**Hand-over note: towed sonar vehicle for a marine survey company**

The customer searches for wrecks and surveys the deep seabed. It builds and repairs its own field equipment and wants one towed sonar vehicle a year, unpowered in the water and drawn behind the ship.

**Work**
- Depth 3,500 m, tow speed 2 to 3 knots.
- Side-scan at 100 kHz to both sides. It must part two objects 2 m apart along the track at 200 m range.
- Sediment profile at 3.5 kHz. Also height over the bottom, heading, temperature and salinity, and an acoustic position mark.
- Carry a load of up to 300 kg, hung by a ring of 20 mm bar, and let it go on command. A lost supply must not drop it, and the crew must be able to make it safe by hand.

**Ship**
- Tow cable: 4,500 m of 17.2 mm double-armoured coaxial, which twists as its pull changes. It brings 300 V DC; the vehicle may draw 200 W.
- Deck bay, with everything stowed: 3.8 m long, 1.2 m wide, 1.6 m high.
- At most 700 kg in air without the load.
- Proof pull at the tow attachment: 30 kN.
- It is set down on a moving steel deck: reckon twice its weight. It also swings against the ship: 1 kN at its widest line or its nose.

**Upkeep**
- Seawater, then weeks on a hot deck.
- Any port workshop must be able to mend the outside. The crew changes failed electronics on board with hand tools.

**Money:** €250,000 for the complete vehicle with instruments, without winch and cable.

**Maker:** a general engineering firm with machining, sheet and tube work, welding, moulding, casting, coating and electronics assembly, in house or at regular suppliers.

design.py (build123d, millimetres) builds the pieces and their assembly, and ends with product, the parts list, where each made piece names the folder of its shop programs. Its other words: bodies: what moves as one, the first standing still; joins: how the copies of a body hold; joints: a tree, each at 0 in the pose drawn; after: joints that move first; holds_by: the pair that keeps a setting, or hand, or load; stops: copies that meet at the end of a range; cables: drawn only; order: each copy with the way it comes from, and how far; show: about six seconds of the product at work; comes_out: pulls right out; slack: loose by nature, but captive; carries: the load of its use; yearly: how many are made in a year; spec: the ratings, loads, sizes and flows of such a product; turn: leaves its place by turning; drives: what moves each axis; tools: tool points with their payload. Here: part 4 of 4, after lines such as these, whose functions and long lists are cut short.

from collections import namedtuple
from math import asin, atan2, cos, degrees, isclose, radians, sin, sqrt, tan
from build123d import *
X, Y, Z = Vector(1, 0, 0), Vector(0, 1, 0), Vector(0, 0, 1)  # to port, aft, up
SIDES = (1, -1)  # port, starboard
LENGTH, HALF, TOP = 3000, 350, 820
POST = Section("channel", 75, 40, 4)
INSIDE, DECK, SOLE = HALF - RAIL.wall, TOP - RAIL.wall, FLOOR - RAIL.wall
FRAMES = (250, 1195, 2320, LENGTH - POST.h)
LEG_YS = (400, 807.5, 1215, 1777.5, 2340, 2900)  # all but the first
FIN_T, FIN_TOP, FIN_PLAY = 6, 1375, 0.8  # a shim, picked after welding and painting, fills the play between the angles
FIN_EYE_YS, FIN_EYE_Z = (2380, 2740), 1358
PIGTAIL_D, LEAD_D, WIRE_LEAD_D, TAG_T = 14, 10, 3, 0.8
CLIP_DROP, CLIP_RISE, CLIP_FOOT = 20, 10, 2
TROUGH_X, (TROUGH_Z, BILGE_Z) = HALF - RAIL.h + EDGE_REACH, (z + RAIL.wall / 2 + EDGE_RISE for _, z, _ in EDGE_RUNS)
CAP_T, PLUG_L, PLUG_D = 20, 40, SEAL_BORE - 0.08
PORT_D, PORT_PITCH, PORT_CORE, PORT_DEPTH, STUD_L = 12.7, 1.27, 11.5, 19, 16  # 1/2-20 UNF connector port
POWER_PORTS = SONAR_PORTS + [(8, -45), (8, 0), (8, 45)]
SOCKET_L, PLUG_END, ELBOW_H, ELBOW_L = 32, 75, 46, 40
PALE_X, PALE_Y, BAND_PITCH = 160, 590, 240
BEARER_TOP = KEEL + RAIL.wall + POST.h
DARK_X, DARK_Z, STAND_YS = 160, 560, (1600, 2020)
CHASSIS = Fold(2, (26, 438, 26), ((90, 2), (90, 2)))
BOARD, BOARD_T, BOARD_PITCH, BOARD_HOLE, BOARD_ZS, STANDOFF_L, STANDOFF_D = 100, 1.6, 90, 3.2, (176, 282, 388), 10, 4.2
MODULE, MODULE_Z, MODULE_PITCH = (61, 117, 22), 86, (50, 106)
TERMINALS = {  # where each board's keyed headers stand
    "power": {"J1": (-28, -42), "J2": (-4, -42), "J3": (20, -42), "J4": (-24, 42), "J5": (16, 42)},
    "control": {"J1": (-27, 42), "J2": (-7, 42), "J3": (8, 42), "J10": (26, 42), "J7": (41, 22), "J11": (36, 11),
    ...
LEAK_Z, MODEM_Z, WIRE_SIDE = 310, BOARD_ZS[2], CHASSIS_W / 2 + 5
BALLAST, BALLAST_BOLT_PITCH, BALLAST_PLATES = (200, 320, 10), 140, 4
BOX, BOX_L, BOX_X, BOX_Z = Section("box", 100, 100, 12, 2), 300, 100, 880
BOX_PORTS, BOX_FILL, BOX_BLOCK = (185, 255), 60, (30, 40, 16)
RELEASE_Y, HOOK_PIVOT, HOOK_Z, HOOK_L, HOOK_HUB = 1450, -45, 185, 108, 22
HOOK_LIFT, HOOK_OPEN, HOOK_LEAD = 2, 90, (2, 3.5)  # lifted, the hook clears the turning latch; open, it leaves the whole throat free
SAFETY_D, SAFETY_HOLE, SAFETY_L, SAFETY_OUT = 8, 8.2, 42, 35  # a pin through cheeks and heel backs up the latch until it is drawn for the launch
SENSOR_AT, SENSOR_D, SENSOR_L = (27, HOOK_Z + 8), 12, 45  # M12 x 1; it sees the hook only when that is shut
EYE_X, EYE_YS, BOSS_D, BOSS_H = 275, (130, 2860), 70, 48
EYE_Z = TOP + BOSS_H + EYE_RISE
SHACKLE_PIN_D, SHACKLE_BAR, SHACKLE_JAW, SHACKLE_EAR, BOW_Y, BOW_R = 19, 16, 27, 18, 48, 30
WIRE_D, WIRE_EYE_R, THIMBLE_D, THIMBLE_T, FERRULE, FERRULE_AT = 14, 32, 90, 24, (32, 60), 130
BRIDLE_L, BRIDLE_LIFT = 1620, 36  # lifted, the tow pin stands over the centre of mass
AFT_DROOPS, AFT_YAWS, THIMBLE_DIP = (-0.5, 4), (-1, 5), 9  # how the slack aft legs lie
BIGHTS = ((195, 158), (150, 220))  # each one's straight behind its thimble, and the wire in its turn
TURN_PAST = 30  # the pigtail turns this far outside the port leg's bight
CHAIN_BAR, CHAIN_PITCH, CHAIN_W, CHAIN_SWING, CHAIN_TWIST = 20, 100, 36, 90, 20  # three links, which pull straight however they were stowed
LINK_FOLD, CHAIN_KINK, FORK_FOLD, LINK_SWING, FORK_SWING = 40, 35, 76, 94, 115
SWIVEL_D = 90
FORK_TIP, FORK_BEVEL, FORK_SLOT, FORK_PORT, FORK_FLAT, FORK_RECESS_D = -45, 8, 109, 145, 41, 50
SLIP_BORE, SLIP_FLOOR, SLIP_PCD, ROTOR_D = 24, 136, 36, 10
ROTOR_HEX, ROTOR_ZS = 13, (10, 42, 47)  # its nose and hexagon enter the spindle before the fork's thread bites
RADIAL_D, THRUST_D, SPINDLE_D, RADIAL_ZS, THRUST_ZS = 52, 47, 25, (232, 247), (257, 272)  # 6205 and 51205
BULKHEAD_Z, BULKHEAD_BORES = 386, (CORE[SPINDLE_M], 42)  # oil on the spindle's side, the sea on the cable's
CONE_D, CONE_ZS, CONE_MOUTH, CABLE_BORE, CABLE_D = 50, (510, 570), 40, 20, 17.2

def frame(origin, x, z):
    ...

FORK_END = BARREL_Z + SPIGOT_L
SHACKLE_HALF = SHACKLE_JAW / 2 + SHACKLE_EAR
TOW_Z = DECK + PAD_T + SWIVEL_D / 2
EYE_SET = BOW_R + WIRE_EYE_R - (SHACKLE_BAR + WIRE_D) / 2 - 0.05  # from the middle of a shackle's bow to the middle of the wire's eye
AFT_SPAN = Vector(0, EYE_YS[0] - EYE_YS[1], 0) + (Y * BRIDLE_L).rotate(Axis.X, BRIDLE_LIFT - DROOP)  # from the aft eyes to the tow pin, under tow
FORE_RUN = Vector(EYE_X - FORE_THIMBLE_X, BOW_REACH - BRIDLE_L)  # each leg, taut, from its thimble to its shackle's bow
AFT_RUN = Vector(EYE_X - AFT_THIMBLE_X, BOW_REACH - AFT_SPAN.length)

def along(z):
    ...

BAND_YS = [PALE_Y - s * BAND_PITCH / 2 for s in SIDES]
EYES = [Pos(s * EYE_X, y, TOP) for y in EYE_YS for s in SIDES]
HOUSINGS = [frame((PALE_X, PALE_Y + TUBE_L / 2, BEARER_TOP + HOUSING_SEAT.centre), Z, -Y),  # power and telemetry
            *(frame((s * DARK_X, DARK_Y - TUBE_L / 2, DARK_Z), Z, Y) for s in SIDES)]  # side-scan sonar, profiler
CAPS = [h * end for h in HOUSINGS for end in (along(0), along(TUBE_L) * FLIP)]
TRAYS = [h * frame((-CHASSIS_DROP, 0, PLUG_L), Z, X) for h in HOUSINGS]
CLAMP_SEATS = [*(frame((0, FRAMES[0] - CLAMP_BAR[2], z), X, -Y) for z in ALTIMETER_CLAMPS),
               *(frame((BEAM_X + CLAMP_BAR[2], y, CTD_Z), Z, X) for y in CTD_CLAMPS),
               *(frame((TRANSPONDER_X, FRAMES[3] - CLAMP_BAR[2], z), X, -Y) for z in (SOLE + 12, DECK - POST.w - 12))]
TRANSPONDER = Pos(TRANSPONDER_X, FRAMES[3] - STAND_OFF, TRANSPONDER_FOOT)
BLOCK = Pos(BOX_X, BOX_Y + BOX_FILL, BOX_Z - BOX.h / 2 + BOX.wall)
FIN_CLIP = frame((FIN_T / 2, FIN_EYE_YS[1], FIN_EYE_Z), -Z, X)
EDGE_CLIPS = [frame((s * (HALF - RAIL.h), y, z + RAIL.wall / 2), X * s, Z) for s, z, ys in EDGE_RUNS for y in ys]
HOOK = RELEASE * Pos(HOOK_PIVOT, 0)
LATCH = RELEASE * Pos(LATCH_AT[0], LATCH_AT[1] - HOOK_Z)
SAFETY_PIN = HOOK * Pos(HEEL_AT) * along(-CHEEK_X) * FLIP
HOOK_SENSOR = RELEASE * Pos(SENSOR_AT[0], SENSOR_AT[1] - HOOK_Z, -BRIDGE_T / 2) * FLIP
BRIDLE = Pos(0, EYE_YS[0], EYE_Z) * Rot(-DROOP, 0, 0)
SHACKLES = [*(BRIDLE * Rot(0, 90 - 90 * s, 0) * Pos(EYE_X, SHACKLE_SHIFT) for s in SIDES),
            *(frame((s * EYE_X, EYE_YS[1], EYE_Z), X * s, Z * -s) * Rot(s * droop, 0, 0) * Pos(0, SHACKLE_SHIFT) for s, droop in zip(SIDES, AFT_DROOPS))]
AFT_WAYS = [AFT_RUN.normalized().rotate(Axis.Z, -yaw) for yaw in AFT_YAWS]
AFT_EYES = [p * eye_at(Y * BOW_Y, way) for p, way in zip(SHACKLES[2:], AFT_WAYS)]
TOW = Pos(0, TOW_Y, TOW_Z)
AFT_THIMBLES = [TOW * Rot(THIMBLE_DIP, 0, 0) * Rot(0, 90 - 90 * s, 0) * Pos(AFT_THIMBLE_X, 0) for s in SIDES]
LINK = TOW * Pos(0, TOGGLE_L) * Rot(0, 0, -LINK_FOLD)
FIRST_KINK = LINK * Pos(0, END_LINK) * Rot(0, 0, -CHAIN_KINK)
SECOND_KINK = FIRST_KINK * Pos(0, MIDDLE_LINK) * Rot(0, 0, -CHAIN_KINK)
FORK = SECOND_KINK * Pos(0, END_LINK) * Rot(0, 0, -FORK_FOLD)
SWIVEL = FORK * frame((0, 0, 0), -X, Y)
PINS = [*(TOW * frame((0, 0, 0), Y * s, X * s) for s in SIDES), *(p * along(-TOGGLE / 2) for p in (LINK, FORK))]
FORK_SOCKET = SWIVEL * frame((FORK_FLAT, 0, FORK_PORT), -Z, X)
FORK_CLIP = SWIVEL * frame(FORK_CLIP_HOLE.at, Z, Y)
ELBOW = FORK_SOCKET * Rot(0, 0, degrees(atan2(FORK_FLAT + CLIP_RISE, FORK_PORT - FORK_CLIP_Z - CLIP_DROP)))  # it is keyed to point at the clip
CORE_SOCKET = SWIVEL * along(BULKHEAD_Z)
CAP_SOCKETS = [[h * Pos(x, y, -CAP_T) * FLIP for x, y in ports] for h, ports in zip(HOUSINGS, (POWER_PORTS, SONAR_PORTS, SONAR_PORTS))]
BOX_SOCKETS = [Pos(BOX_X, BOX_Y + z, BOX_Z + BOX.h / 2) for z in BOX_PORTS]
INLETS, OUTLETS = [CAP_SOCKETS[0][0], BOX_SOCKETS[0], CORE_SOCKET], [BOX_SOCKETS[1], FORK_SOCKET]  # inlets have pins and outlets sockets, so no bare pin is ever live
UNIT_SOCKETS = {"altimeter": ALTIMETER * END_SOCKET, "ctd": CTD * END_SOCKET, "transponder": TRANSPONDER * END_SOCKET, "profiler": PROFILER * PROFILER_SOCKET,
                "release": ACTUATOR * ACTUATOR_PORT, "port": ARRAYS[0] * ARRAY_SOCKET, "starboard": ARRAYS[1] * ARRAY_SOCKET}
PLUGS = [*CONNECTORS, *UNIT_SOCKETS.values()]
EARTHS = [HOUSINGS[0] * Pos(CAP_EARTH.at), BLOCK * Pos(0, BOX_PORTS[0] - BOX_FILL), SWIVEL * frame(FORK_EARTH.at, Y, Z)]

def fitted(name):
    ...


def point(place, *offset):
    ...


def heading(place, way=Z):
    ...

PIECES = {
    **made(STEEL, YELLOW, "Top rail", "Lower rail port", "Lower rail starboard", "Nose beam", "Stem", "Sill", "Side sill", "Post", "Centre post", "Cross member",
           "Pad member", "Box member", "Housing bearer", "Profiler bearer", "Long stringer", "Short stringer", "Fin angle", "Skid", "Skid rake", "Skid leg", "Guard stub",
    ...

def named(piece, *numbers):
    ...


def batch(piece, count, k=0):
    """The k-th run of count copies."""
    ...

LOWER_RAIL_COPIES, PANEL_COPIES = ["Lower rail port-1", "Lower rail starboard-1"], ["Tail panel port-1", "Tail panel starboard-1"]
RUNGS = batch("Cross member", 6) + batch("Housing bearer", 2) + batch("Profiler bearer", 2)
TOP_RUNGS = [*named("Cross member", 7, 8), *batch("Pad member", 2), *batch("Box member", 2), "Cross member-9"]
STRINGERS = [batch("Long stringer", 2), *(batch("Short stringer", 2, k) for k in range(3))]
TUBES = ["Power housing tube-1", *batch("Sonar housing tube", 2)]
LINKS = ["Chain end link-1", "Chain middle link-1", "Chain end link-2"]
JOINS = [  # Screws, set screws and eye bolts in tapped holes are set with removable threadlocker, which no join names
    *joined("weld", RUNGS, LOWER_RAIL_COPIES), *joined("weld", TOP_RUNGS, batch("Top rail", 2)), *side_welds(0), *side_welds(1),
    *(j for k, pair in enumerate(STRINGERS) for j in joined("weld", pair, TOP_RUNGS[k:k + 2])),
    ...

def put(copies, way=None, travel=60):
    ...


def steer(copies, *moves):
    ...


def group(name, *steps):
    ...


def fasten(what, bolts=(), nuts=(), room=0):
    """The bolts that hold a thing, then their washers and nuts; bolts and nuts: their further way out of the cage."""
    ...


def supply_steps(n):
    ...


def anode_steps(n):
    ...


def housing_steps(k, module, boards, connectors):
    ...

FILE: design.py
def instrument_steps(k, name, *moves, nuts=()):
    out = heading(CLAMP_SEATS[2 * k])
    return [group(name, put(f"{name}-1"), put(batch("Instrument saddle", 2, k), -out), put(batch("Instrument U-bolt", 2, k), out, 150)), steer("@" + name, *moves), *fasten(name, nuts=nuts)]


def nut_steps(n):
    way = heading(PINS[n - 1])
    return [put(f"Washer M24-{n}", way, 45), put(f"Nut M24-{n}", way, 45), put(f"Split pin-{n}", heading(PINS[n - 1], Y))]


def hook_on(n, run):
    """A shackle is turned into its wire's eye, one ear first."""
    place = SHACKLES[n - 1]
    return {**put(f"Shackle-{n}", heading(place, run.normalized()), 120), "turn": {"at": point(place, 0, BOW_Y), "axis": heading(place), "angle": 188}}


def array_steps(k, side):
    out = X * SIDES[k]
    return [group(f"{side} array", put(f"Array carrier {side}-1"), steer(f"Sonar array-{k + 1}", out * (SOCKET_L + 0.4), Z * 250), put(batch("Array keeper", 3, k), out + Z)),
            steer(f"@{side} array", out * 29, Y * -2400)]


def side_steps(k):
    n, out = k + 1, X * SIDES[k]
    return [put(PANEL_COPIES[k], out),
            group(f"guard {n}", put(f"Guard bar-{n}"), put(f"Guard hoop-{2 * n - 1}", -Y), put(f"Guard hoop-{2 * n}", Y), put(f"Guard rail-{n}", Z),
                  put([f"Guard stub-{n}", *batch("Guard strut", 2, k)], -out)),
            put(f"@guard {n}", out)]


CABLEWARD = heading(SWIVEL)
ORDER = [
    put(LOWER_RAIL_COPIES[1]), put(RUNGS, X), put(LOWER_RAIL_COPIES[0], X),
    put(batch("Skid leg", 2 * len(LEG_YS)), -Z), put(batch("Skid", 2), -Z), put(batch("Skid rake", 2), -Y, 300),
    put("Release bridge-1", Z), put(batch("Stand", 4), Z), put(batch("Cradle", 4), Z),
    put(batch("Post", 10) + batch("Centre post", 2), Z), put("Sill-1", -Y), put(batch("Side sill", 2), Z, 500), put("Long stringer-3", Z, 250), put("Stem-1", Z, 550),
    group("top ladder", put(TOP_RUNGS[0]), *(put(copies, Y) for pair, rung in zip(STRINGERS, TOP_RUNGS[1:]) for copies in (pair, rung)),
          put("Top rail-2", -X), put(TOP_RUNGS[5:], X), put("Top rail-1", X), put("Nose beam-1", -Y),
          put(["Deck plate-1", *batch("Corner plate", 2, 2), *batch("Fin angle", 2)], Z), put(batch("Corner plate", 4), -Z), put(batch("Eye boss", 4), Z)),
    put("@top ladder", Z), put(named("Clamp bar", 1, 2, 5, 6) + batch("Ledge", 2), -Y), put(named("Clamp bar", 3, 4), X, 400), *side_steps(0), *side_steps(1),

    *(steer(f"Edge clip-{n}", heading(p, X) * -30, Z * 150) for n, p in enumerate(EDGE_CLIPS, 1)), put("Chafe pad-1", Z), *fasten("pad", nuts=[Y * 50, Z * -120]),
    *(group(f"cheek {n}", put(f"Release cheek-{n}"), put(f"Release bush-{n}", -X, 20)) for n in (1, 2)),
    group("release", put("@cheek 2"), put("Stop pin-1", X), put("Release hook-1", X), put("@cheek 1", X), put("Hook pin-1", X), put("Washer M12-1", -X),
          put("Latch-1", X), put(["Actuator case-1", "Actuator output-1"], X), put(batch("Actuator screw", 4), X, 20), put(["Hook sensor-1", "Safety pin-1"], -X)),
    put("@release", -Z, 340), *fasten("cheeks"), *fasten("hook"),
    steer("Profiler transducer-1", Z * 300, X * 650), *fasten("profiler", bolts=[Z * 190]),
    *(steer(copy, Z * 200, X * -500) for copy in batch("Ballast plate", BALLAST_PLATES)), *fasten("ballast", bolts=[X * -430], room=100), put("Nose weight-1", -Y), *fasten("weight", nuts=[Y * 70]),

    *housing_steps(0, "Converter-1", ["Power board-1", "Control board-1", "Attitude sensor-1"], range(1, 6)),
    *housing_steps(1, "Capacitor bank-1", ["Sonar board-1", "Control board-2", "Sonar board-2"], range(6, 9)),
    *housing_steps(2, "Capacitor bank-2", ["Profiler board-1", "Control board-3"], range(9, 12)),
    put(batch("Stop peg", 2), Z, 20), *(steer(f"@housing {n}", Z * 10, Y * 1550) for n in (2, 3)),
    *(steer(f"Strap-{n}", Z * 10, Y * -run, out * 400) for n, out, run in ((2, X, 680), (1, X, 260), (4, -X, 680), (3, -X, 260))),
    *fasten("straps", bolts=[Z * -124, Y * -100], nuts=[Z * 100, Y * -100]),
    *instrument_steps(0, "Altimeter", Y * -26, Z * 10, X * 450, nuts=[Y * 19, X * -250]),
    *(group(f"saddle {n}", put(f"Housing saddle-{n}"), put(f"Saddle dowel-{n}", Z)) for n in (1, 2)),
    group("power housing", put("@housing 1"), put("@saddle 1", -Z), put("@saddle 2", -Z), put(batch("Housing U-bolt", 2), Z, 300)),
    steer("@power housing", Z * 220, X * 480), *fasten("power housing"), *(step for n in range(1, len(CAPS) + 1) for step in anode_steps(n)),
    *instrument_steps(1, "CTD probe", X * 400), *instrument_steps(2, "Transponder", Y * -26, Z * 750),
    *array_steps(0, "port"), *array_steps(1, "starboard"), *fasten("arrays", room=80), *fasten("keepers", nuts=[Z * 100], room=60),

    put("Fin-1", Z), put("Fin shim-1", Z), *fasten("fin"), put("Cable clip-1", X), *fasten("clip"), put(named("Anode", 1, 3), X), put(named("Anode", 2, 4), -X), *fasten("anodes", room=60),
    group("junction box", put("Junction box-1"), put("Terminal block-1", -Y, 150), put("Screw M4-1", Z, 100),
          steer("Earth tag-2", Z * 2, Y * 150), put("Earth screw-2", Z, 100), *supply_steps(2), *supply_steps(4), put("Box compensator-1", -Z, 20),
          *(put(copies, Y * -s, 25) for k, s in enumerate(SIDES) for copies in (f"Box gasket-{k + 1}", batch("Box spacer", 4, k), f"Box end-{k + 1}", batch("Box screw", 4, k))), put("Port plug-4", Z, 20)),
    put("@junction box", Z, 150), *fasten("box", nuts=[Y * 50]), *(put([f"Eye bolt-{n}", f"Eye ring-{n}"], Z) for n in range(1, len(EYES) + 1)),

    group("spindle", put("Swivel spindle-1"), put(["Radial bearing inner-1", "Radial bearing outer-1"], -CABLEWARD),
          put(["Thrust bearing shaft ring-1", "Thrust bearing housing ring-1"], CABLEWARD, 120)),
    group("fork", put("Swivel fork-1"), *(put(copy, CABLEWARD, 90) for copy in ("Earth tag-3", "Earth screw-3", "Spigot O-ring-1")),
          put(["Slip ring stator-1", "Slip ring rotor-1"], CABLEWARD), put(named("Screw M4", 2, 3, 4), CABLEWARD),
          *supply_steps(5), put("Cable clip-2", Z), *fasten("fork clip")),
    group("coupling", put("Swivel coupling-1"), put("Spindle O-ring-2", -CABLEWARD)),
    # Socket and restrictor are threaded on the long cable before its end is potted, and slid down afterwards
    group("termination", put("Armour cone-1"), {"put": ["Tow cable end-1"], "in_place": "poured"}, put("Cable socket-1", CABLEWARD, 420), put("Bend restrictor-1", CABLEWARD, 200)),
    group("tow head", put("Swivel barrel-1"), put("Spindle O-ring-1", CABLEWARD), put("Swivel bush-1", CABLEWARD), put("@spindle", -CABLEWARD, 210), put("@coupling", CABLEWARD),
          *(put(copy, heading(SWIVEL, X)) for copy in ("Dog screw-1", "Seal screw-1")), put("Bearing spacer-1", -CABLEWARD, 80), put("@fork", -CABLEWARD, 100),
          *supply_steps(3), put("Compensator-1", -heading(FORK_SOCKET)), put("Bleed screw-1", Z),
          put("Supply plug-3", CABLEWARD), put("@termination", CABLEWARD, 110), put(batch("Set screw", 3), Z),
          put(LINKS, -CABLEWARD, 100), put("Link pin-2", -Z, 130), *nut_steps(4), put("Set screw-4", -CABLEWARD),
          group("toggle", put("Toggle-1"), put("Toggle bush-1", X), put("Toggle bush-2", -X), put("Tow pin-1", X, 160),
                *(step for n, out in ((1, X), (2, -X)) for step in (put(f"Aft leg thimble-{n}", out, 100), put(f"Fore leg-{n}", out, 100), *nut_steps(n), hook_on(n, FORE_RUN)))),
          put("@toggle", -X, 100), put("Link pin-1", -Z, 130), *nut_steps(3), put("Set screw-5", Y)),
    put("@tow head", Z, 600),
    *(step for n in (1, 2) for step in (group(f"aft eye {n}", put(f"Aft leg eye-{n}"), hook_on(n + 2, AFT_WAYS[n - 1])), put(f"@aft eye {n}", Z, 120))),
    put(named("Shackle pin", 1, 3), X, 70), put(named("Shackle pin", 2, 4), -X, 70),
    *(put(f"Plug-{n}", heading(place), 50) for n, place in enumerate(PLUGS, 1)),
    *(put(f"Supply plug-{n}", heading(place), 50) for n, place in enumerate(INLETS[:2], 1)), put("Trunk plug-1", Z, 50), put("Elbow plug-1", heading(FORK_SOCKET), 25),
    {"put": ["Rope hank port-1", "Rope hank starboard-1"], "in_place": "tied"},
]


# Cables
def cable(d, stations, finish="black rubber"):
    return {"d": d, "finish": finish, "through": [[body, Vector(at), Vector(way).normalized()] for body, at, way in stations]}


def laid(d, corners, body="cage", finish="black rubber"):
    """A cable along straight runs, with bends of over three diameters' radius."""
    corners = [Vector(c) for c in corners]
    ways = [(b - a).normalized() for a, b in zip(corners, corners[1:])]
    stations = [(body, corners[0], ways[0])]
    for corner, a, b in zip(corners[1:], ways, ways[1:]):
        reach = 3.2 * d * tan(radians(a.get_angle(b) / 2))
        stations += [(body, corner - a * reach, a), (body, corner + b * reach, b)]
    return cable(d, [*stations, (body, corners[-1], ways[-1])], finish)


def seizing(d, place, w, h, body="cage", finish="black plastic"):
    """A cable tie or a turn of wire, closed round a rectangle."""
    return laid(d, [point(place, u * w / 2, v * h / 2) for u, v in ((0.02, -1), (1, -1), (1, 1), (-1, 1), (-1, -1), (-0.02, -1))], body, finish)


def lead(start, out, corners, into, end):
    """A moulded lead from plug to plug, which runs straight on for out and into behind them."""
    return laid(LEAD_D, [point(start, Z * PLUG_END), point(start, Z * (PLUG_END + out)), *corners, point(end, Z * (PLUG_END + into)), point(end, Z * PLUG_END)])


def wire(k, start, end, height):
    """A lead inside a housing. Each end is a port's number, "leak", (slot, header), ("module", place across) or ("modem", side)."""
    def run(where):
        if isinstance(where, int):
            x, y = POWER_PORTS[where]
            return [point(CAP_SOCKETS[k][where], Z * -STUD_L), point(HOUSINGS[k], x, y, PLUG_L + 16), point(TRAYS[k], 48, -0.8 * y, height)]
        if where == "leak":
            foot = TRAYS[k] * Pos(LEAK_Z, 0, -17.5)
            return [point(foot, 0, 10), point(foot, 0, WIRE_SIDE), point(foot, 0, WIRE_SIDE, 17.5 + height)]
        slot, name = where
        if slot == "modem":
            foot = TRAYS[k] * Pos(MODEM_Z - MODULE[0] / 2, 0, -17.5)
            return [point(foot, 0, name * 30), *(point(foot, -14, name * y, z) for y, z in ((30, 0), (WIRE_SIDE, 0), (WIRE_SIDE, 17.5 + height)))]
        x, y, z = (MODULE_Z, name, MODULE[2]) if slot == "module" else Vector(BOARD_ZS[slot], 0, STANDOFF_L - CHASSIS.t + BOARD_T) + TERMINALS[BOARD_KINDS[k][slot]][name]
        return [point(TRAYS[k], x, y, z), point(TRAYS[k], x, y, height)]

    return laid(WIRE_LEAD_D, run(start) + run(end)[::-1], finish="red plastic")


def aft_leg(n):
    """Stowed, the wire lies forward in a bight; it comes taut when the bridle is up."""
    eye, thimble, bight, way = AFT_EYES[n - 1], AFT_THIMBLES[n - 1], BIGHTS[n - 1], AFT_RUN.normalized()
    return cable(WIRE_D, [*((f"aft eye {n}", point(eye, 0, -s), heading(eye, -Y)) for s in (FERRULE_AT + FERRULE[1] / 2, AFT_RUN.length - EYE_SET - sum(bight))),
                          *((f"aft thimble {n}", point(thimble, way * s), heading(thimble, -way)) for s in (bight[0], FERRULE_AT - 10))], "zinc steel")


POWER, SONAR, PROFILE = CAP_SOCKETS
FLOOR_RUN, RISER = BEARER_TOP + 6, (-44, FRAMES[0] + POST.h + 7)  # the altimeter's lead is tied to the bearers and the centre post
SIDE_RUN = Vector(-266, 0, SOLE + 6)  # the transponder's is tied to the cross members
FIN_EYE, FORK_EYE = (p * Pos(CLIP_DROP, 0, CLIP_RISE) for p in (FIN_CLIP, FORK_CLIP))
ON_LEG = (WIRE_D + PIGTAIL_D) / 2
LEG_TIES = [AFT_EYES[0] * Pos(0, -s, ON_LEG) for s in range(600, 1201, 200)]  # the pigtail rises with the port aft leg

FERRULE_TIE = AFT_THIMBLES[0] * frame(AFT_RUN.normalized() * (FERRULE_AT - 30), Z, AFT_RUN) * Rot(0, 0, 25) * Pos((FERRULE[0] + PIGTAIL_D) / 2 - 2.5, 0)
TURN_IN = AFT_THIMBLES[0] * frame(AFT_RUN.normalized() * (BIGHTS[0][0] + TURN_PAST), Z, AFT_RUN) * Pos(0, ON_LEG)
TURN_OUT = AFT_EYES[0] * Pos(0, EYE_SET + sum(BIGHTS[0]) - AFT_RUN.length - TURN_PAST, ON_LEG)
OVERSIDE, OVER_SWIVEL = HALF + PIGTAIL_D / 2 + 2, TOW_Z + (SWIVEL_D + PIGTAIL_D) / 2 + 1
# A slack bight lets the chain pull straight; stowed, it hangs over the port top rail
PIGTAIL_BIGHT = [((150, 1770, OVER_SWIVEL), -Y), ((225, 1680, OVER_SWIVEL), (1, -0.4, 0)), ((345, 1630, 860), (0.5, 0, -1)), ((OVERSIDE, 1685, 745), Y - Z),
                 ((OVERSIDE, 1780, 715), Y), ((OVERSIDE, 1965, 770), (0, 1, 0.5)), ((340, 2070, 865), (-0.7, 0.4, 1)), ((240, 2070, 945), (-1, -0.2, 0))]
PIGTAIL = cable(PIGTAIL_D, [
    ("swivel", point(ELBOW, ELBOW_L, 0, ELBOW_H), heading(ELBOW, X)), *(("swivel", point(FORK_EYE, 0, y), heading(FORK_EYE, -Y)) for y in (36, -12)),
    *(("swivel", at, way) for at, way in PIGTAIL_BIGHT), ("toggle", point(TOW, 110, 290, 75), -X), ("toggle", point(TOW, 55, 190, 66), -Y), ("toggle", point(TOW, 55, 0, 58), -Y),
    ("toggle", point(TOW, 55, -40, 42), -Y - Z), *(("aft thimble 1", p.position, heading(p)) for p in (FERRULE_TIE, TURN_IN)),
    *(("aft eye 1", p.position, heading(p, Y)) for p in (TURN_OUT, *reversed(LEG_TIES))),
    ("cage", (322, 2400, 836), Y), ("cage", (300, 2600, 1000), (-0.3, 0.45, 1)),
    ("cage", (220, 2700, 1165), (-0.7, 0.6, 1)), ("cage", (100, 2800, 1300), (-1, 0.4, 0.8)), ("cage", FIN_EYE.position + Y * 12, -Y), ("cage", FIN_EYE.position - Y * 12, -Y),
    ("cage", (60, 2620, 1180), (0.3, -0.4, -1)), ("cage", point(BOX_SOCKETS[0], Z * PLUG_END), -Z)])
COIL = [Pos(BOX_X, 2700 + 3 * k, 965) * Rot(0, 90 * k, 0) * Pos(80, 0) for k in range(8)]  # the trunk's spare turns stand behind the junction box
TRUNK = laid(LEAD_D, [(BOX_X + 80, 2770, 880), (BOX_X + 80, 2770, TROUGH_Z), (TROUGH_X, 2570, TROUGH_Z), (TROUGH_X, 1260, TROUGH_Z), (198, 1260, TROUGH_Z),
                      (198, 1130, TROUGH_Z), point(POWER[0], Z * (PLUG_END + 175)), point(POWER[0], Z * PLUG_END)])
TRUNK["through"][:0] = cable(LEAD_D, [("cage", point(BOX_SOCKETS[1], Z * PLUG_END), Z), ("cage", (BOX_X + 30, 2662, 1050), X + Y),
                                      *(("cage", p.position, heading(p, -Z)) for p in COIL)])["through"]
OUTER_LEADS = [
    PIGTAIL,
    TRUNK,
    lead(POWER[1], 335, [], 173, SONAR[1]),
    lead(POWER[5], 310, [], 198, PROFILE[1]),
    lead(POWER[2], 220, [], 130, UNIT_SOCKETS["ctd"]),
    lead(POWER[3], 335, [], 97, UNIT_SOCKETS["release"]),
    laid(5, [point(HOOK_SENSOR, Z * SENSOR_L), point(HOOK_SENSOR, Z * (SENSOR_L + 25)), (-76, RELEASE_Y, 345), (110, RELEASE_Y - 90, 345),
             point(UNIT_SOCKETS["release"], 0, 0, PLUG_END + 30), point(UNIT_SOCKETS["release"], Z * PLUG_END)]),  # a branch of the release lead
    lead(POWER[4], 60, [(PALE_X, 1015, FLOOR_RUN), (RISER[0], 1015, FLOOR_RUN), (*RISER, FLOOR_RUN), (*RISER, 680), (RISER[0], FRAMES[0] - 8, 680)], 55, UNIT_SOCKETS["altimeter"]),
    lead(SONAR[2], 60, [(225, 1403, 330)], 54, UNIT_SOCKETS["port"]),
    lead(SONAR[0], 60, [(122, 1403, 390), (-225, 1403, 390)], 54, UNIT_SOCKETS["starboard"]),
    lead(PROFILE[2], 110, [(0, 1353, 425)], 50, UNIT_SOCKETS["profiler"]),
    lead(PROFILE[0], 90, [(-198, 1373, SIDE_RUN.Z), *(SIDE_RUN + Y * y for y in (1470, 2390)), (-TROUGH_X, 2500, BILGE_Z),
                          *((x, TRANSPONDER.position.Y, z) for x, z in ((-TROUGH_X, BILGE_Z), (-215, BILGE_Z), (-215, 66)))], 49, UNIT_SOCKETS["transponder"]),
]
TIES = [
    *(seizing(2, Pos(-6, FRAMES[0] + 26, z), 95, 60) for z in (280, 430, 600)),
    *(seizing(2, Pos(RISER[0], y, BEARER_TOP - 15.5) * Rot(0, 0, 70) * Rot(90, 0, 0), 88, 56) for y in BAND_YS),
    *(seizing(2, Pos(SIDE_RUN.X, y + POST.h / 2, SOLE - 33) * Rot(0, 0, 75) * Rot(90, 0, 0), 48, 91) for y in (*STAND_YS, FRAMES[2])),
    *(seizing(2, p * along(-ON_LEG / 2) * Rot(90, 0, 0), PIGTAIL_D + 2, 2 * ON_LEG + 2, "aft eye 1") for p in LEG_TIES),
    seizing(2, FERRULE_TIE * Pos(3 - FERRULE[0] / 2, 0), FERRULE[0] + PIGTAIL_D - 2, FERRULE[0] - 2, "aft thimble 1"),
    seizing(2, Pos(0, FIN_EYE_YS[0], FIN_EYE_Z + 10) * Rot(90, 0, 0), 16, 22),
    *(seizing(1.2, p * Pos(SHACKLE_HALF - 3, 22) * Rot(0, 0, -47) * Rot(90, 0, 0), 55, 22, body, "stainless steel")  # wire keeps each shackle's pin from unscrewing
      for p, body in zip(SHACKLES, ("bridle", "bridle", "aft shackle 1", "aft shackle 2"))),
]
BOARD_KINDS = (("power", "control", "attitude"), ("sonar", "control", "sonar"), ("sonar", "control"))
INNER_LEADS = [
    # The plug is moulded on the cable's core and on an earth wire from the armour, which both lie in a slack bow
    *(cable(d, [("termination", point(SWIVEL, x, 0, z), -CABLEWARD) for x, z in ((0, CONE_ZS[0]), (bow, (CONE_ZS[0] + BULKHEAD_Z + PLUG_END) / 2), (0, BULKHEAD_Z + PLUG_END))], finish)
      for d, bow, finish in ((5, 9, "black rubber"), (2, -12, "green plastic"))),
    laid(WIRE_LEAD_D, [point(CORE_SOCKET, Z * -STUD_L), point(SWIVEL, Z * (FORK_END + ROTOR_ZS[2]))], "termination", "red plastic"),
    laid(WIRE_LEAD_D, [point(SWIVEL, Z * (FORK_END - 30)), point(SWIVEL, Z * FORK_PORT), point(FORK_SOCKET, Z * -STUD_L)], "swivel", "red plastic"),
    *(laid(WIRE_LEAD_D, [point(p, Z * -STUD_L), point(p, 0, 0, BOX.wall - BOX.h + z), point(BLOCK, 0, BOX_BLOCK[1] / 2, z)], finish="red plastic") for p, z in zip(BOX_SOCKETS, (13, 8))),
    *(laid(2, [point(port, 3, 0, -STUD_L), point(port, 3, 0, -reach), point(tag, 10, 0, 12), point(tag, 10, 0, TAG_T)], finish="green plastic")
      for port, tag, reach in zip((POWER[0], BOX_SOCKETS[0]), EARTHS, (CAP_T + PLUG_L + 10, 40))),
    laid(2, [point(EARTHS[2], 10, 0, z) for z in (FORK_END - 30 - SLIP_FLOOR, TAG_T)], "swivel", "green plastic"),
    wire(0, 0, ("module", 40), 62), wire(0, ("module", -40), (0, "J1"), 46), wire(0, ("module", 20), ("modem", 1), 44), wire(0, ("modem", -1), (1, "J2"), 36),
    wire(0, (0, "J4"), (1, "J1"), 57), wire(0, 1, (0, "J2"), 54), wire(0, 5, (0, "J3"), 70), wire(0, 3, (0, "J5"), 52), wire(0, 3, (1, "J10"), 66),
    wire(0, 4, (1, "J6"), 60), wire(0, 2, (1, "J8"), 76), wire(0, (1, "J9"), (2, "J1"), 56),
    *(w for k in (1, 2) for w in (wire(k, 1, (1, "J1"), 74), wire(k, (1, "J11"), ("module", 0), 64), wire(k, ("module", -40), (0, "J1"), 46),
                                  wire(k, (1, "J4"), (0, "J3"), 50), wire(k, 2, (0, "J2"), 68))),
    wire(1, ("module", -20), (2, "J1"), 58), wire(1, (1, "J5"), (2, "J3"), 50), wire(1, 0, (2, "J2"), 80), wire(2, 0, (1, "J6"), 80),
    *(wire(k, "leak", (1, "J3"), 40) for k in range(3)),
]

MASS, PAYLOAD, DEPTH = 650, 300, 3500
PROOF_LOAD = 30000
LEG_WAYS = [(Vector(0, EYE_YS[1], EYE_Z) + AFT_SPAN - point(eye, 0, 0, EYE_Z - TOP)).normalized() for eye in EYES]
UPRIGHT = 90 - BRIDLE_LIFT
AFT_ANGLE = degrees(atan2(AFT_SPAN.Z, -AFT_SPAN.Y))
UNFOLDED = {"link pin": LINK_FOLD, "chain 1.lean": -CHAIN_KINK, "chain 2.lean": -CHAIN_KINK, "fork pin": FORK_FOLD}
TOWING = {"bridle": BRIDLE_LIFT, **UNFOLDED}


def level_but(joint):
    """The bridle is up and the tow head level and straight, but for one joint."""
    return {name: angle for name, angle in {**TOWING, "tow pin": -BRIDLE_LIFT}.items() if name != joint}


product = {
    "name": "Deep-sea towed sonar vehicle",
    "yearly": 1,
    "pieces": PIECES,
    "bodies": {
        "cage": ["Top rail-1"],
        # The fore legs are wire rope, loose in their shackles; they move as one stiff body only when taut
        "bridle": [*batch("Shackle", 2), *batch("Shackle pin", 2), *batch("Fore leg", 2), "Tow pin-1", *batch("Washer M24", 2), *batch("Nut M24", 2), *batch("Split pin", 2)],
        **{f"aft shackle {n}": [f"Shackle-{n + 2}", f"Shackle pin-{n + 2}"] for n in (1, 2)},
        **{f"aft eye {n}": [f"Aft leg eye-{n}"] for n in (1, 2)},
        **{f"aft thimble {n}": [f"Aft leg thimble-{n}"] for n in (1, 2)},
        "toggle": ["Toggle-1", *batch("Toggle bush", 2), "Link pin-1", "Set screw-5", "Washer M24-3", "Nut M24-3", "Split pin-3"],
        **{f"link {n}": [link] for n, link in enumerate(LINKS, 1)},
        "swivel": ["Swivel fork-1", "Link pin-2", "Washer M24-4", "Nut M24-4", "Split pin-4", "Swivel barrel-1", "Swivel bush-1", "Radial bearing outer-1",
                   "Thrust bearing housing ring-1", "Spigot O-ring-1", "Spindle O-ring-1", *named("Set screw", 1, 4), "Slip ring stator-1", *named("Screw M4", 2, 3, 4),
                   "Earth tag-3", "Earth screw-3", "Bearing spacer-1", "Compensator-1", "Supply outlet-2", *batch("Flange screw", 4, 4), "Elbow plug-1",
                   "Cable clip-2", f"Bolt M8x20-{len(fitted('Bolt M8x20'))}"],
        "termination": ["Swivel spindle-1", "Radial bearing inner-1", "Thrust bearing shaft ring-1", "Slip ring rotor-1", "Swivel coupling-1", "Spindle O-ring-2",
                        "Dog screw-1", "Seal screw-1", "Bleed screw-1", *named("Set screw", 2, 3), "Supply connector-3", *batch("Flange screw", 4, 2), "Supply plug-3",
                        "Cable socket-1", "Armour cone-1", "Tow cable end-1", "Bend restrictor-1"],
        "latch": ["Latch-1", "Actuator output-1"],
        "hook": ["Release hook-1"],
        "safety pin": ["Safety pin-1"],
    },
    "joins": JOINS,
    "joints": [  # the tow cable's pull moves those from the bridle to the swivel
        # The bridle rises until the aft legs come taut, with no stop
        {"name": "bridle", "type": "hinge", "on": "cage", "moves": "bridle", "at": BRIDLE.position, "axis": X, "range": [0, BRIDLE_LIFT], "slack": True, "holds_by": "load"},
        # The toggle turns further, but the cable draws it only from level aft to level forward
        {"name": "tow pin", "type": "hinge", "on": "bridle", "moves": "toggle", "at": TOW.position, "axis": X, "range": [-BRIDLE_LIFT, UPRIGHT + 90], "after": TOWING, "holds_by": "load"},
        {"name": "link pin", "type": "hinge", "on": "toggle", "moves": "link 1", "at": LINK.position, "axis": Z, "range": [LINK_FOLD - LINK_SWING, LINK_FOLD + LINK_SWING],
         "after": level_but("link pin"), "slack": True, "holds_by": "load"},
        # Each link tilts out of the stowed plane until it meets the next
        *({"name": f"chain {n}", "type": "ball", "on": f"link {n}", "moves": f"link {n + 1}", "at": place.position, "axis": heading(place, Y), "after": level_but(f"chain {n}.lean"), "slack": True, "holds_by": "load",
           "range": {"lean": [-CHAIN_KINK - CHAIN_SWING, CHAIN_SWING - CHAIN_KINK], "turn": [-CHAIN_TWIST, CHAIN_TWIST]}}
          for n, place in enumerate((FIRST_KINK, SECOND_KINK), 1)),
        {"name": "fork pin", "type": "hinge", "on": "link 3", "moves": "swivel", "at": FORK.position, "axis": Z, "range": [FORK_FOLD - FORK_SWING, FORK_FOLD + FORK_SWING],
         "after": level_but("fork pin"), "slack": True, "holds_by": "load"},
        {"name": "swivel", "type": "hinge", "on": "swivel", "moves": "termination", "at": point(SWIVEL, Z * THRUST_ZS[1]), "axis": CABLEWARD},
        {"name": "latch", "type": "hinge", "on": "cage", "moves": "latch", "at": LATCH.position, "axis": -X, "range": [0, 180]},  # this way round it bears the hook until it lets go
        {"name": "hook", "type": "hinge", "on": "cage", "moves": "hook", "at": HOOK.position, "axis": -X, "range": [-HOOK_LIFT, HOOK_OPEN],
         "after": {"safety pin": SAFETY_OUT, "latch": 180}, "holds_by": ["Latch-1", "Release hook-1"]},
        {"name": "safety pin", "type": "slide", "on": "cage", "moves": "safety pin", "at": SAFETY_PIN.position, "axis": -X, "range": [0, SAFETY_OUT], "comes_out": True},
        *({"name": f"aft shackle {n}", "type": "hinge", "on": "cage", "moves": f"aft shackle {n}", "at": [s * EYE_X, EYE_YS[1], EYE_Z], "axis": -X, "slack": True, "holds_by": "load"}
          for n, s in enumerate(SIDES, 1)),
        *({"name": f"aft eye {n}", "type": "hinge", "on": f"aft shackle {n}", "moves": f"aft eye {n}", "at": point(place, 0, BOW_Y), "axis": heading(place), "slack": True, "holds_by": "load"}
          for n, place in enumerate(SHACKLES[2:], 1)),
        *({"name": f"aft thimble {n}", "type": "hinge", "on": "bridle", "moves": f"aft thimble {n}", "at": place.position, "axis": X, "slack": True, "holds_by": "load"}
          for n, place in enumerate(AFT_THIMBLES, 1)),
    ],
    "stops": [{"joint": "bridle", "at": 0, "between": ["Swivel fork-1", "Chafe pad-1"]},
              *({"joint": "hook", "at": at, "between": ["Release hook-1", "Stop pin-1"]} for at in (-HOOK_LIFT, HOOK_OPEN))],
    # Supply: 300 V DC, 0.7 A from the deck, down the tow cable's core. The deck's stop button and insulation monitor cut it, and so stop the release drive.
    # 300 V: slip ring, pigtail, junction box, trunk, converter; the live half of each pair has socket contacts. 24 V, 8 A: converter, power board (fuses F1 to F4).
    # On each control board, 1 A each: 3.3 V for the controller, 12 V for the modem alone, and 12 V for the outside ports, each behind a resettable fuse (F1 to F3).
    # Capacitor banks: 24 V, 2 A at most, from J11 of their housing's control board (F5, R10, D4); they feed J1 of the sonar boards. At switch-on the converter gives under 5 A.
    # Earth: the cable's armour, wired into its moulded plug, the slip ring's third way, pigtail and trunk, to a screw of its own in fork, junction box and power cap.
    # Data: 0.7 Mbit/s of echoes over RS-485 to the power housing's control board, its J2, the modem, the converter's line coupler and the tow cable's core.
    # Release actuator (24 V, 1.3 A, 2.6 A peak, self-locking, own end switches): fuse F4, arming relay K1 and bridge U1 of the power board, J5, release lead.
    # Its potentiometer and the hook sensor: release lead, J10 of the power housing's control board, through series resistors and clamps.
    # Side-scan arrays, profiler transducer: J2 of one sonar board each. Their housings get 24 V, 2 A and RS-485 from J2 and J3 of the power board.
    # Altimeter, CTD (12 V), gyrocompass (24 V, F4): RS-232 on J6, J8, J9 of the power housing's control board. Transponder trigger: J6 of the profiler's. Leak probes: J3 of each.
    # One kind of control board serves all three housings; the headers that a housing doesn't need stay empty.
    "cables": [*OUTER_LEADS, *INNER_LEADS, aft_leg(1), aft_leg(2), *TIES],  # each aft leg is one bought sling with its thimble and its eye
    "drives": [{"joint": "latch", "by": ["Actuator case-1", "Actuator output-1"], "rated": 12, "peak": 25, "speed": 60, "brake": True}],  # the brake is its self-locking worm
    "tools": [{"on": "Release hook-1", "at": [0, RELEASE_Y, HOOK_Z + HOOK_HUB], "payload_kg": PAYLOAD}],
    "order": ORDER,
    "show": [
        {"move": {"safety pin": SAFETY_OUT}, "seconds": 0.4},
        {"move": {"bridle": BRIDLE_LIFT, **{f"aft shackle {n}": AFT_ANGLE + droop for n, droop in enumerate(AFT_DROOPS, 1)},
                  **{f"aft eye {n}": yaw for n, yaw in enumerate(AFT_YAWS, 1)}, **{f"aft thimble {n}": 180 - AFT_ANGLE - BRIDLE_LIFT - THIMBLE_DIP for n in (1, 2)}}, "seconds": 1.2},
        {"move": UNFOLDED, "seconds": 1.2},
        {"move": {"tow pin": UPRIGHT, "swivel": 180}, "seconds": 0.8},
        {"move": {"tow pin": UPRIGHT + 35, "swivel": 360, "latch": 180}, "seconds": 3},
        {"move": {"hook": HOOK_OPEN}, "seconds": 0.5},
    ],
    "carries": [{"on": ["Release hook-1"], "newtons": 10 * PAYLOAD}],
    "spec": {
        "grams": 1000 * MASS, "size": [1000, 3300, FIN_TOP], "volts": 300, "watts": 200, "ip": 68,
        "loads": [*({"on": f"Eye ring-{n}", "newtons": round(PROOF_LOAD / 4 / way.Z, -2), "way": way} for n, way in zip((1, 3), LEG_WAYS[::2])),
                  {"in": TUBES[0], "bar": DEPTH / 10}],  # the sea's, which presses from outside
    },
}
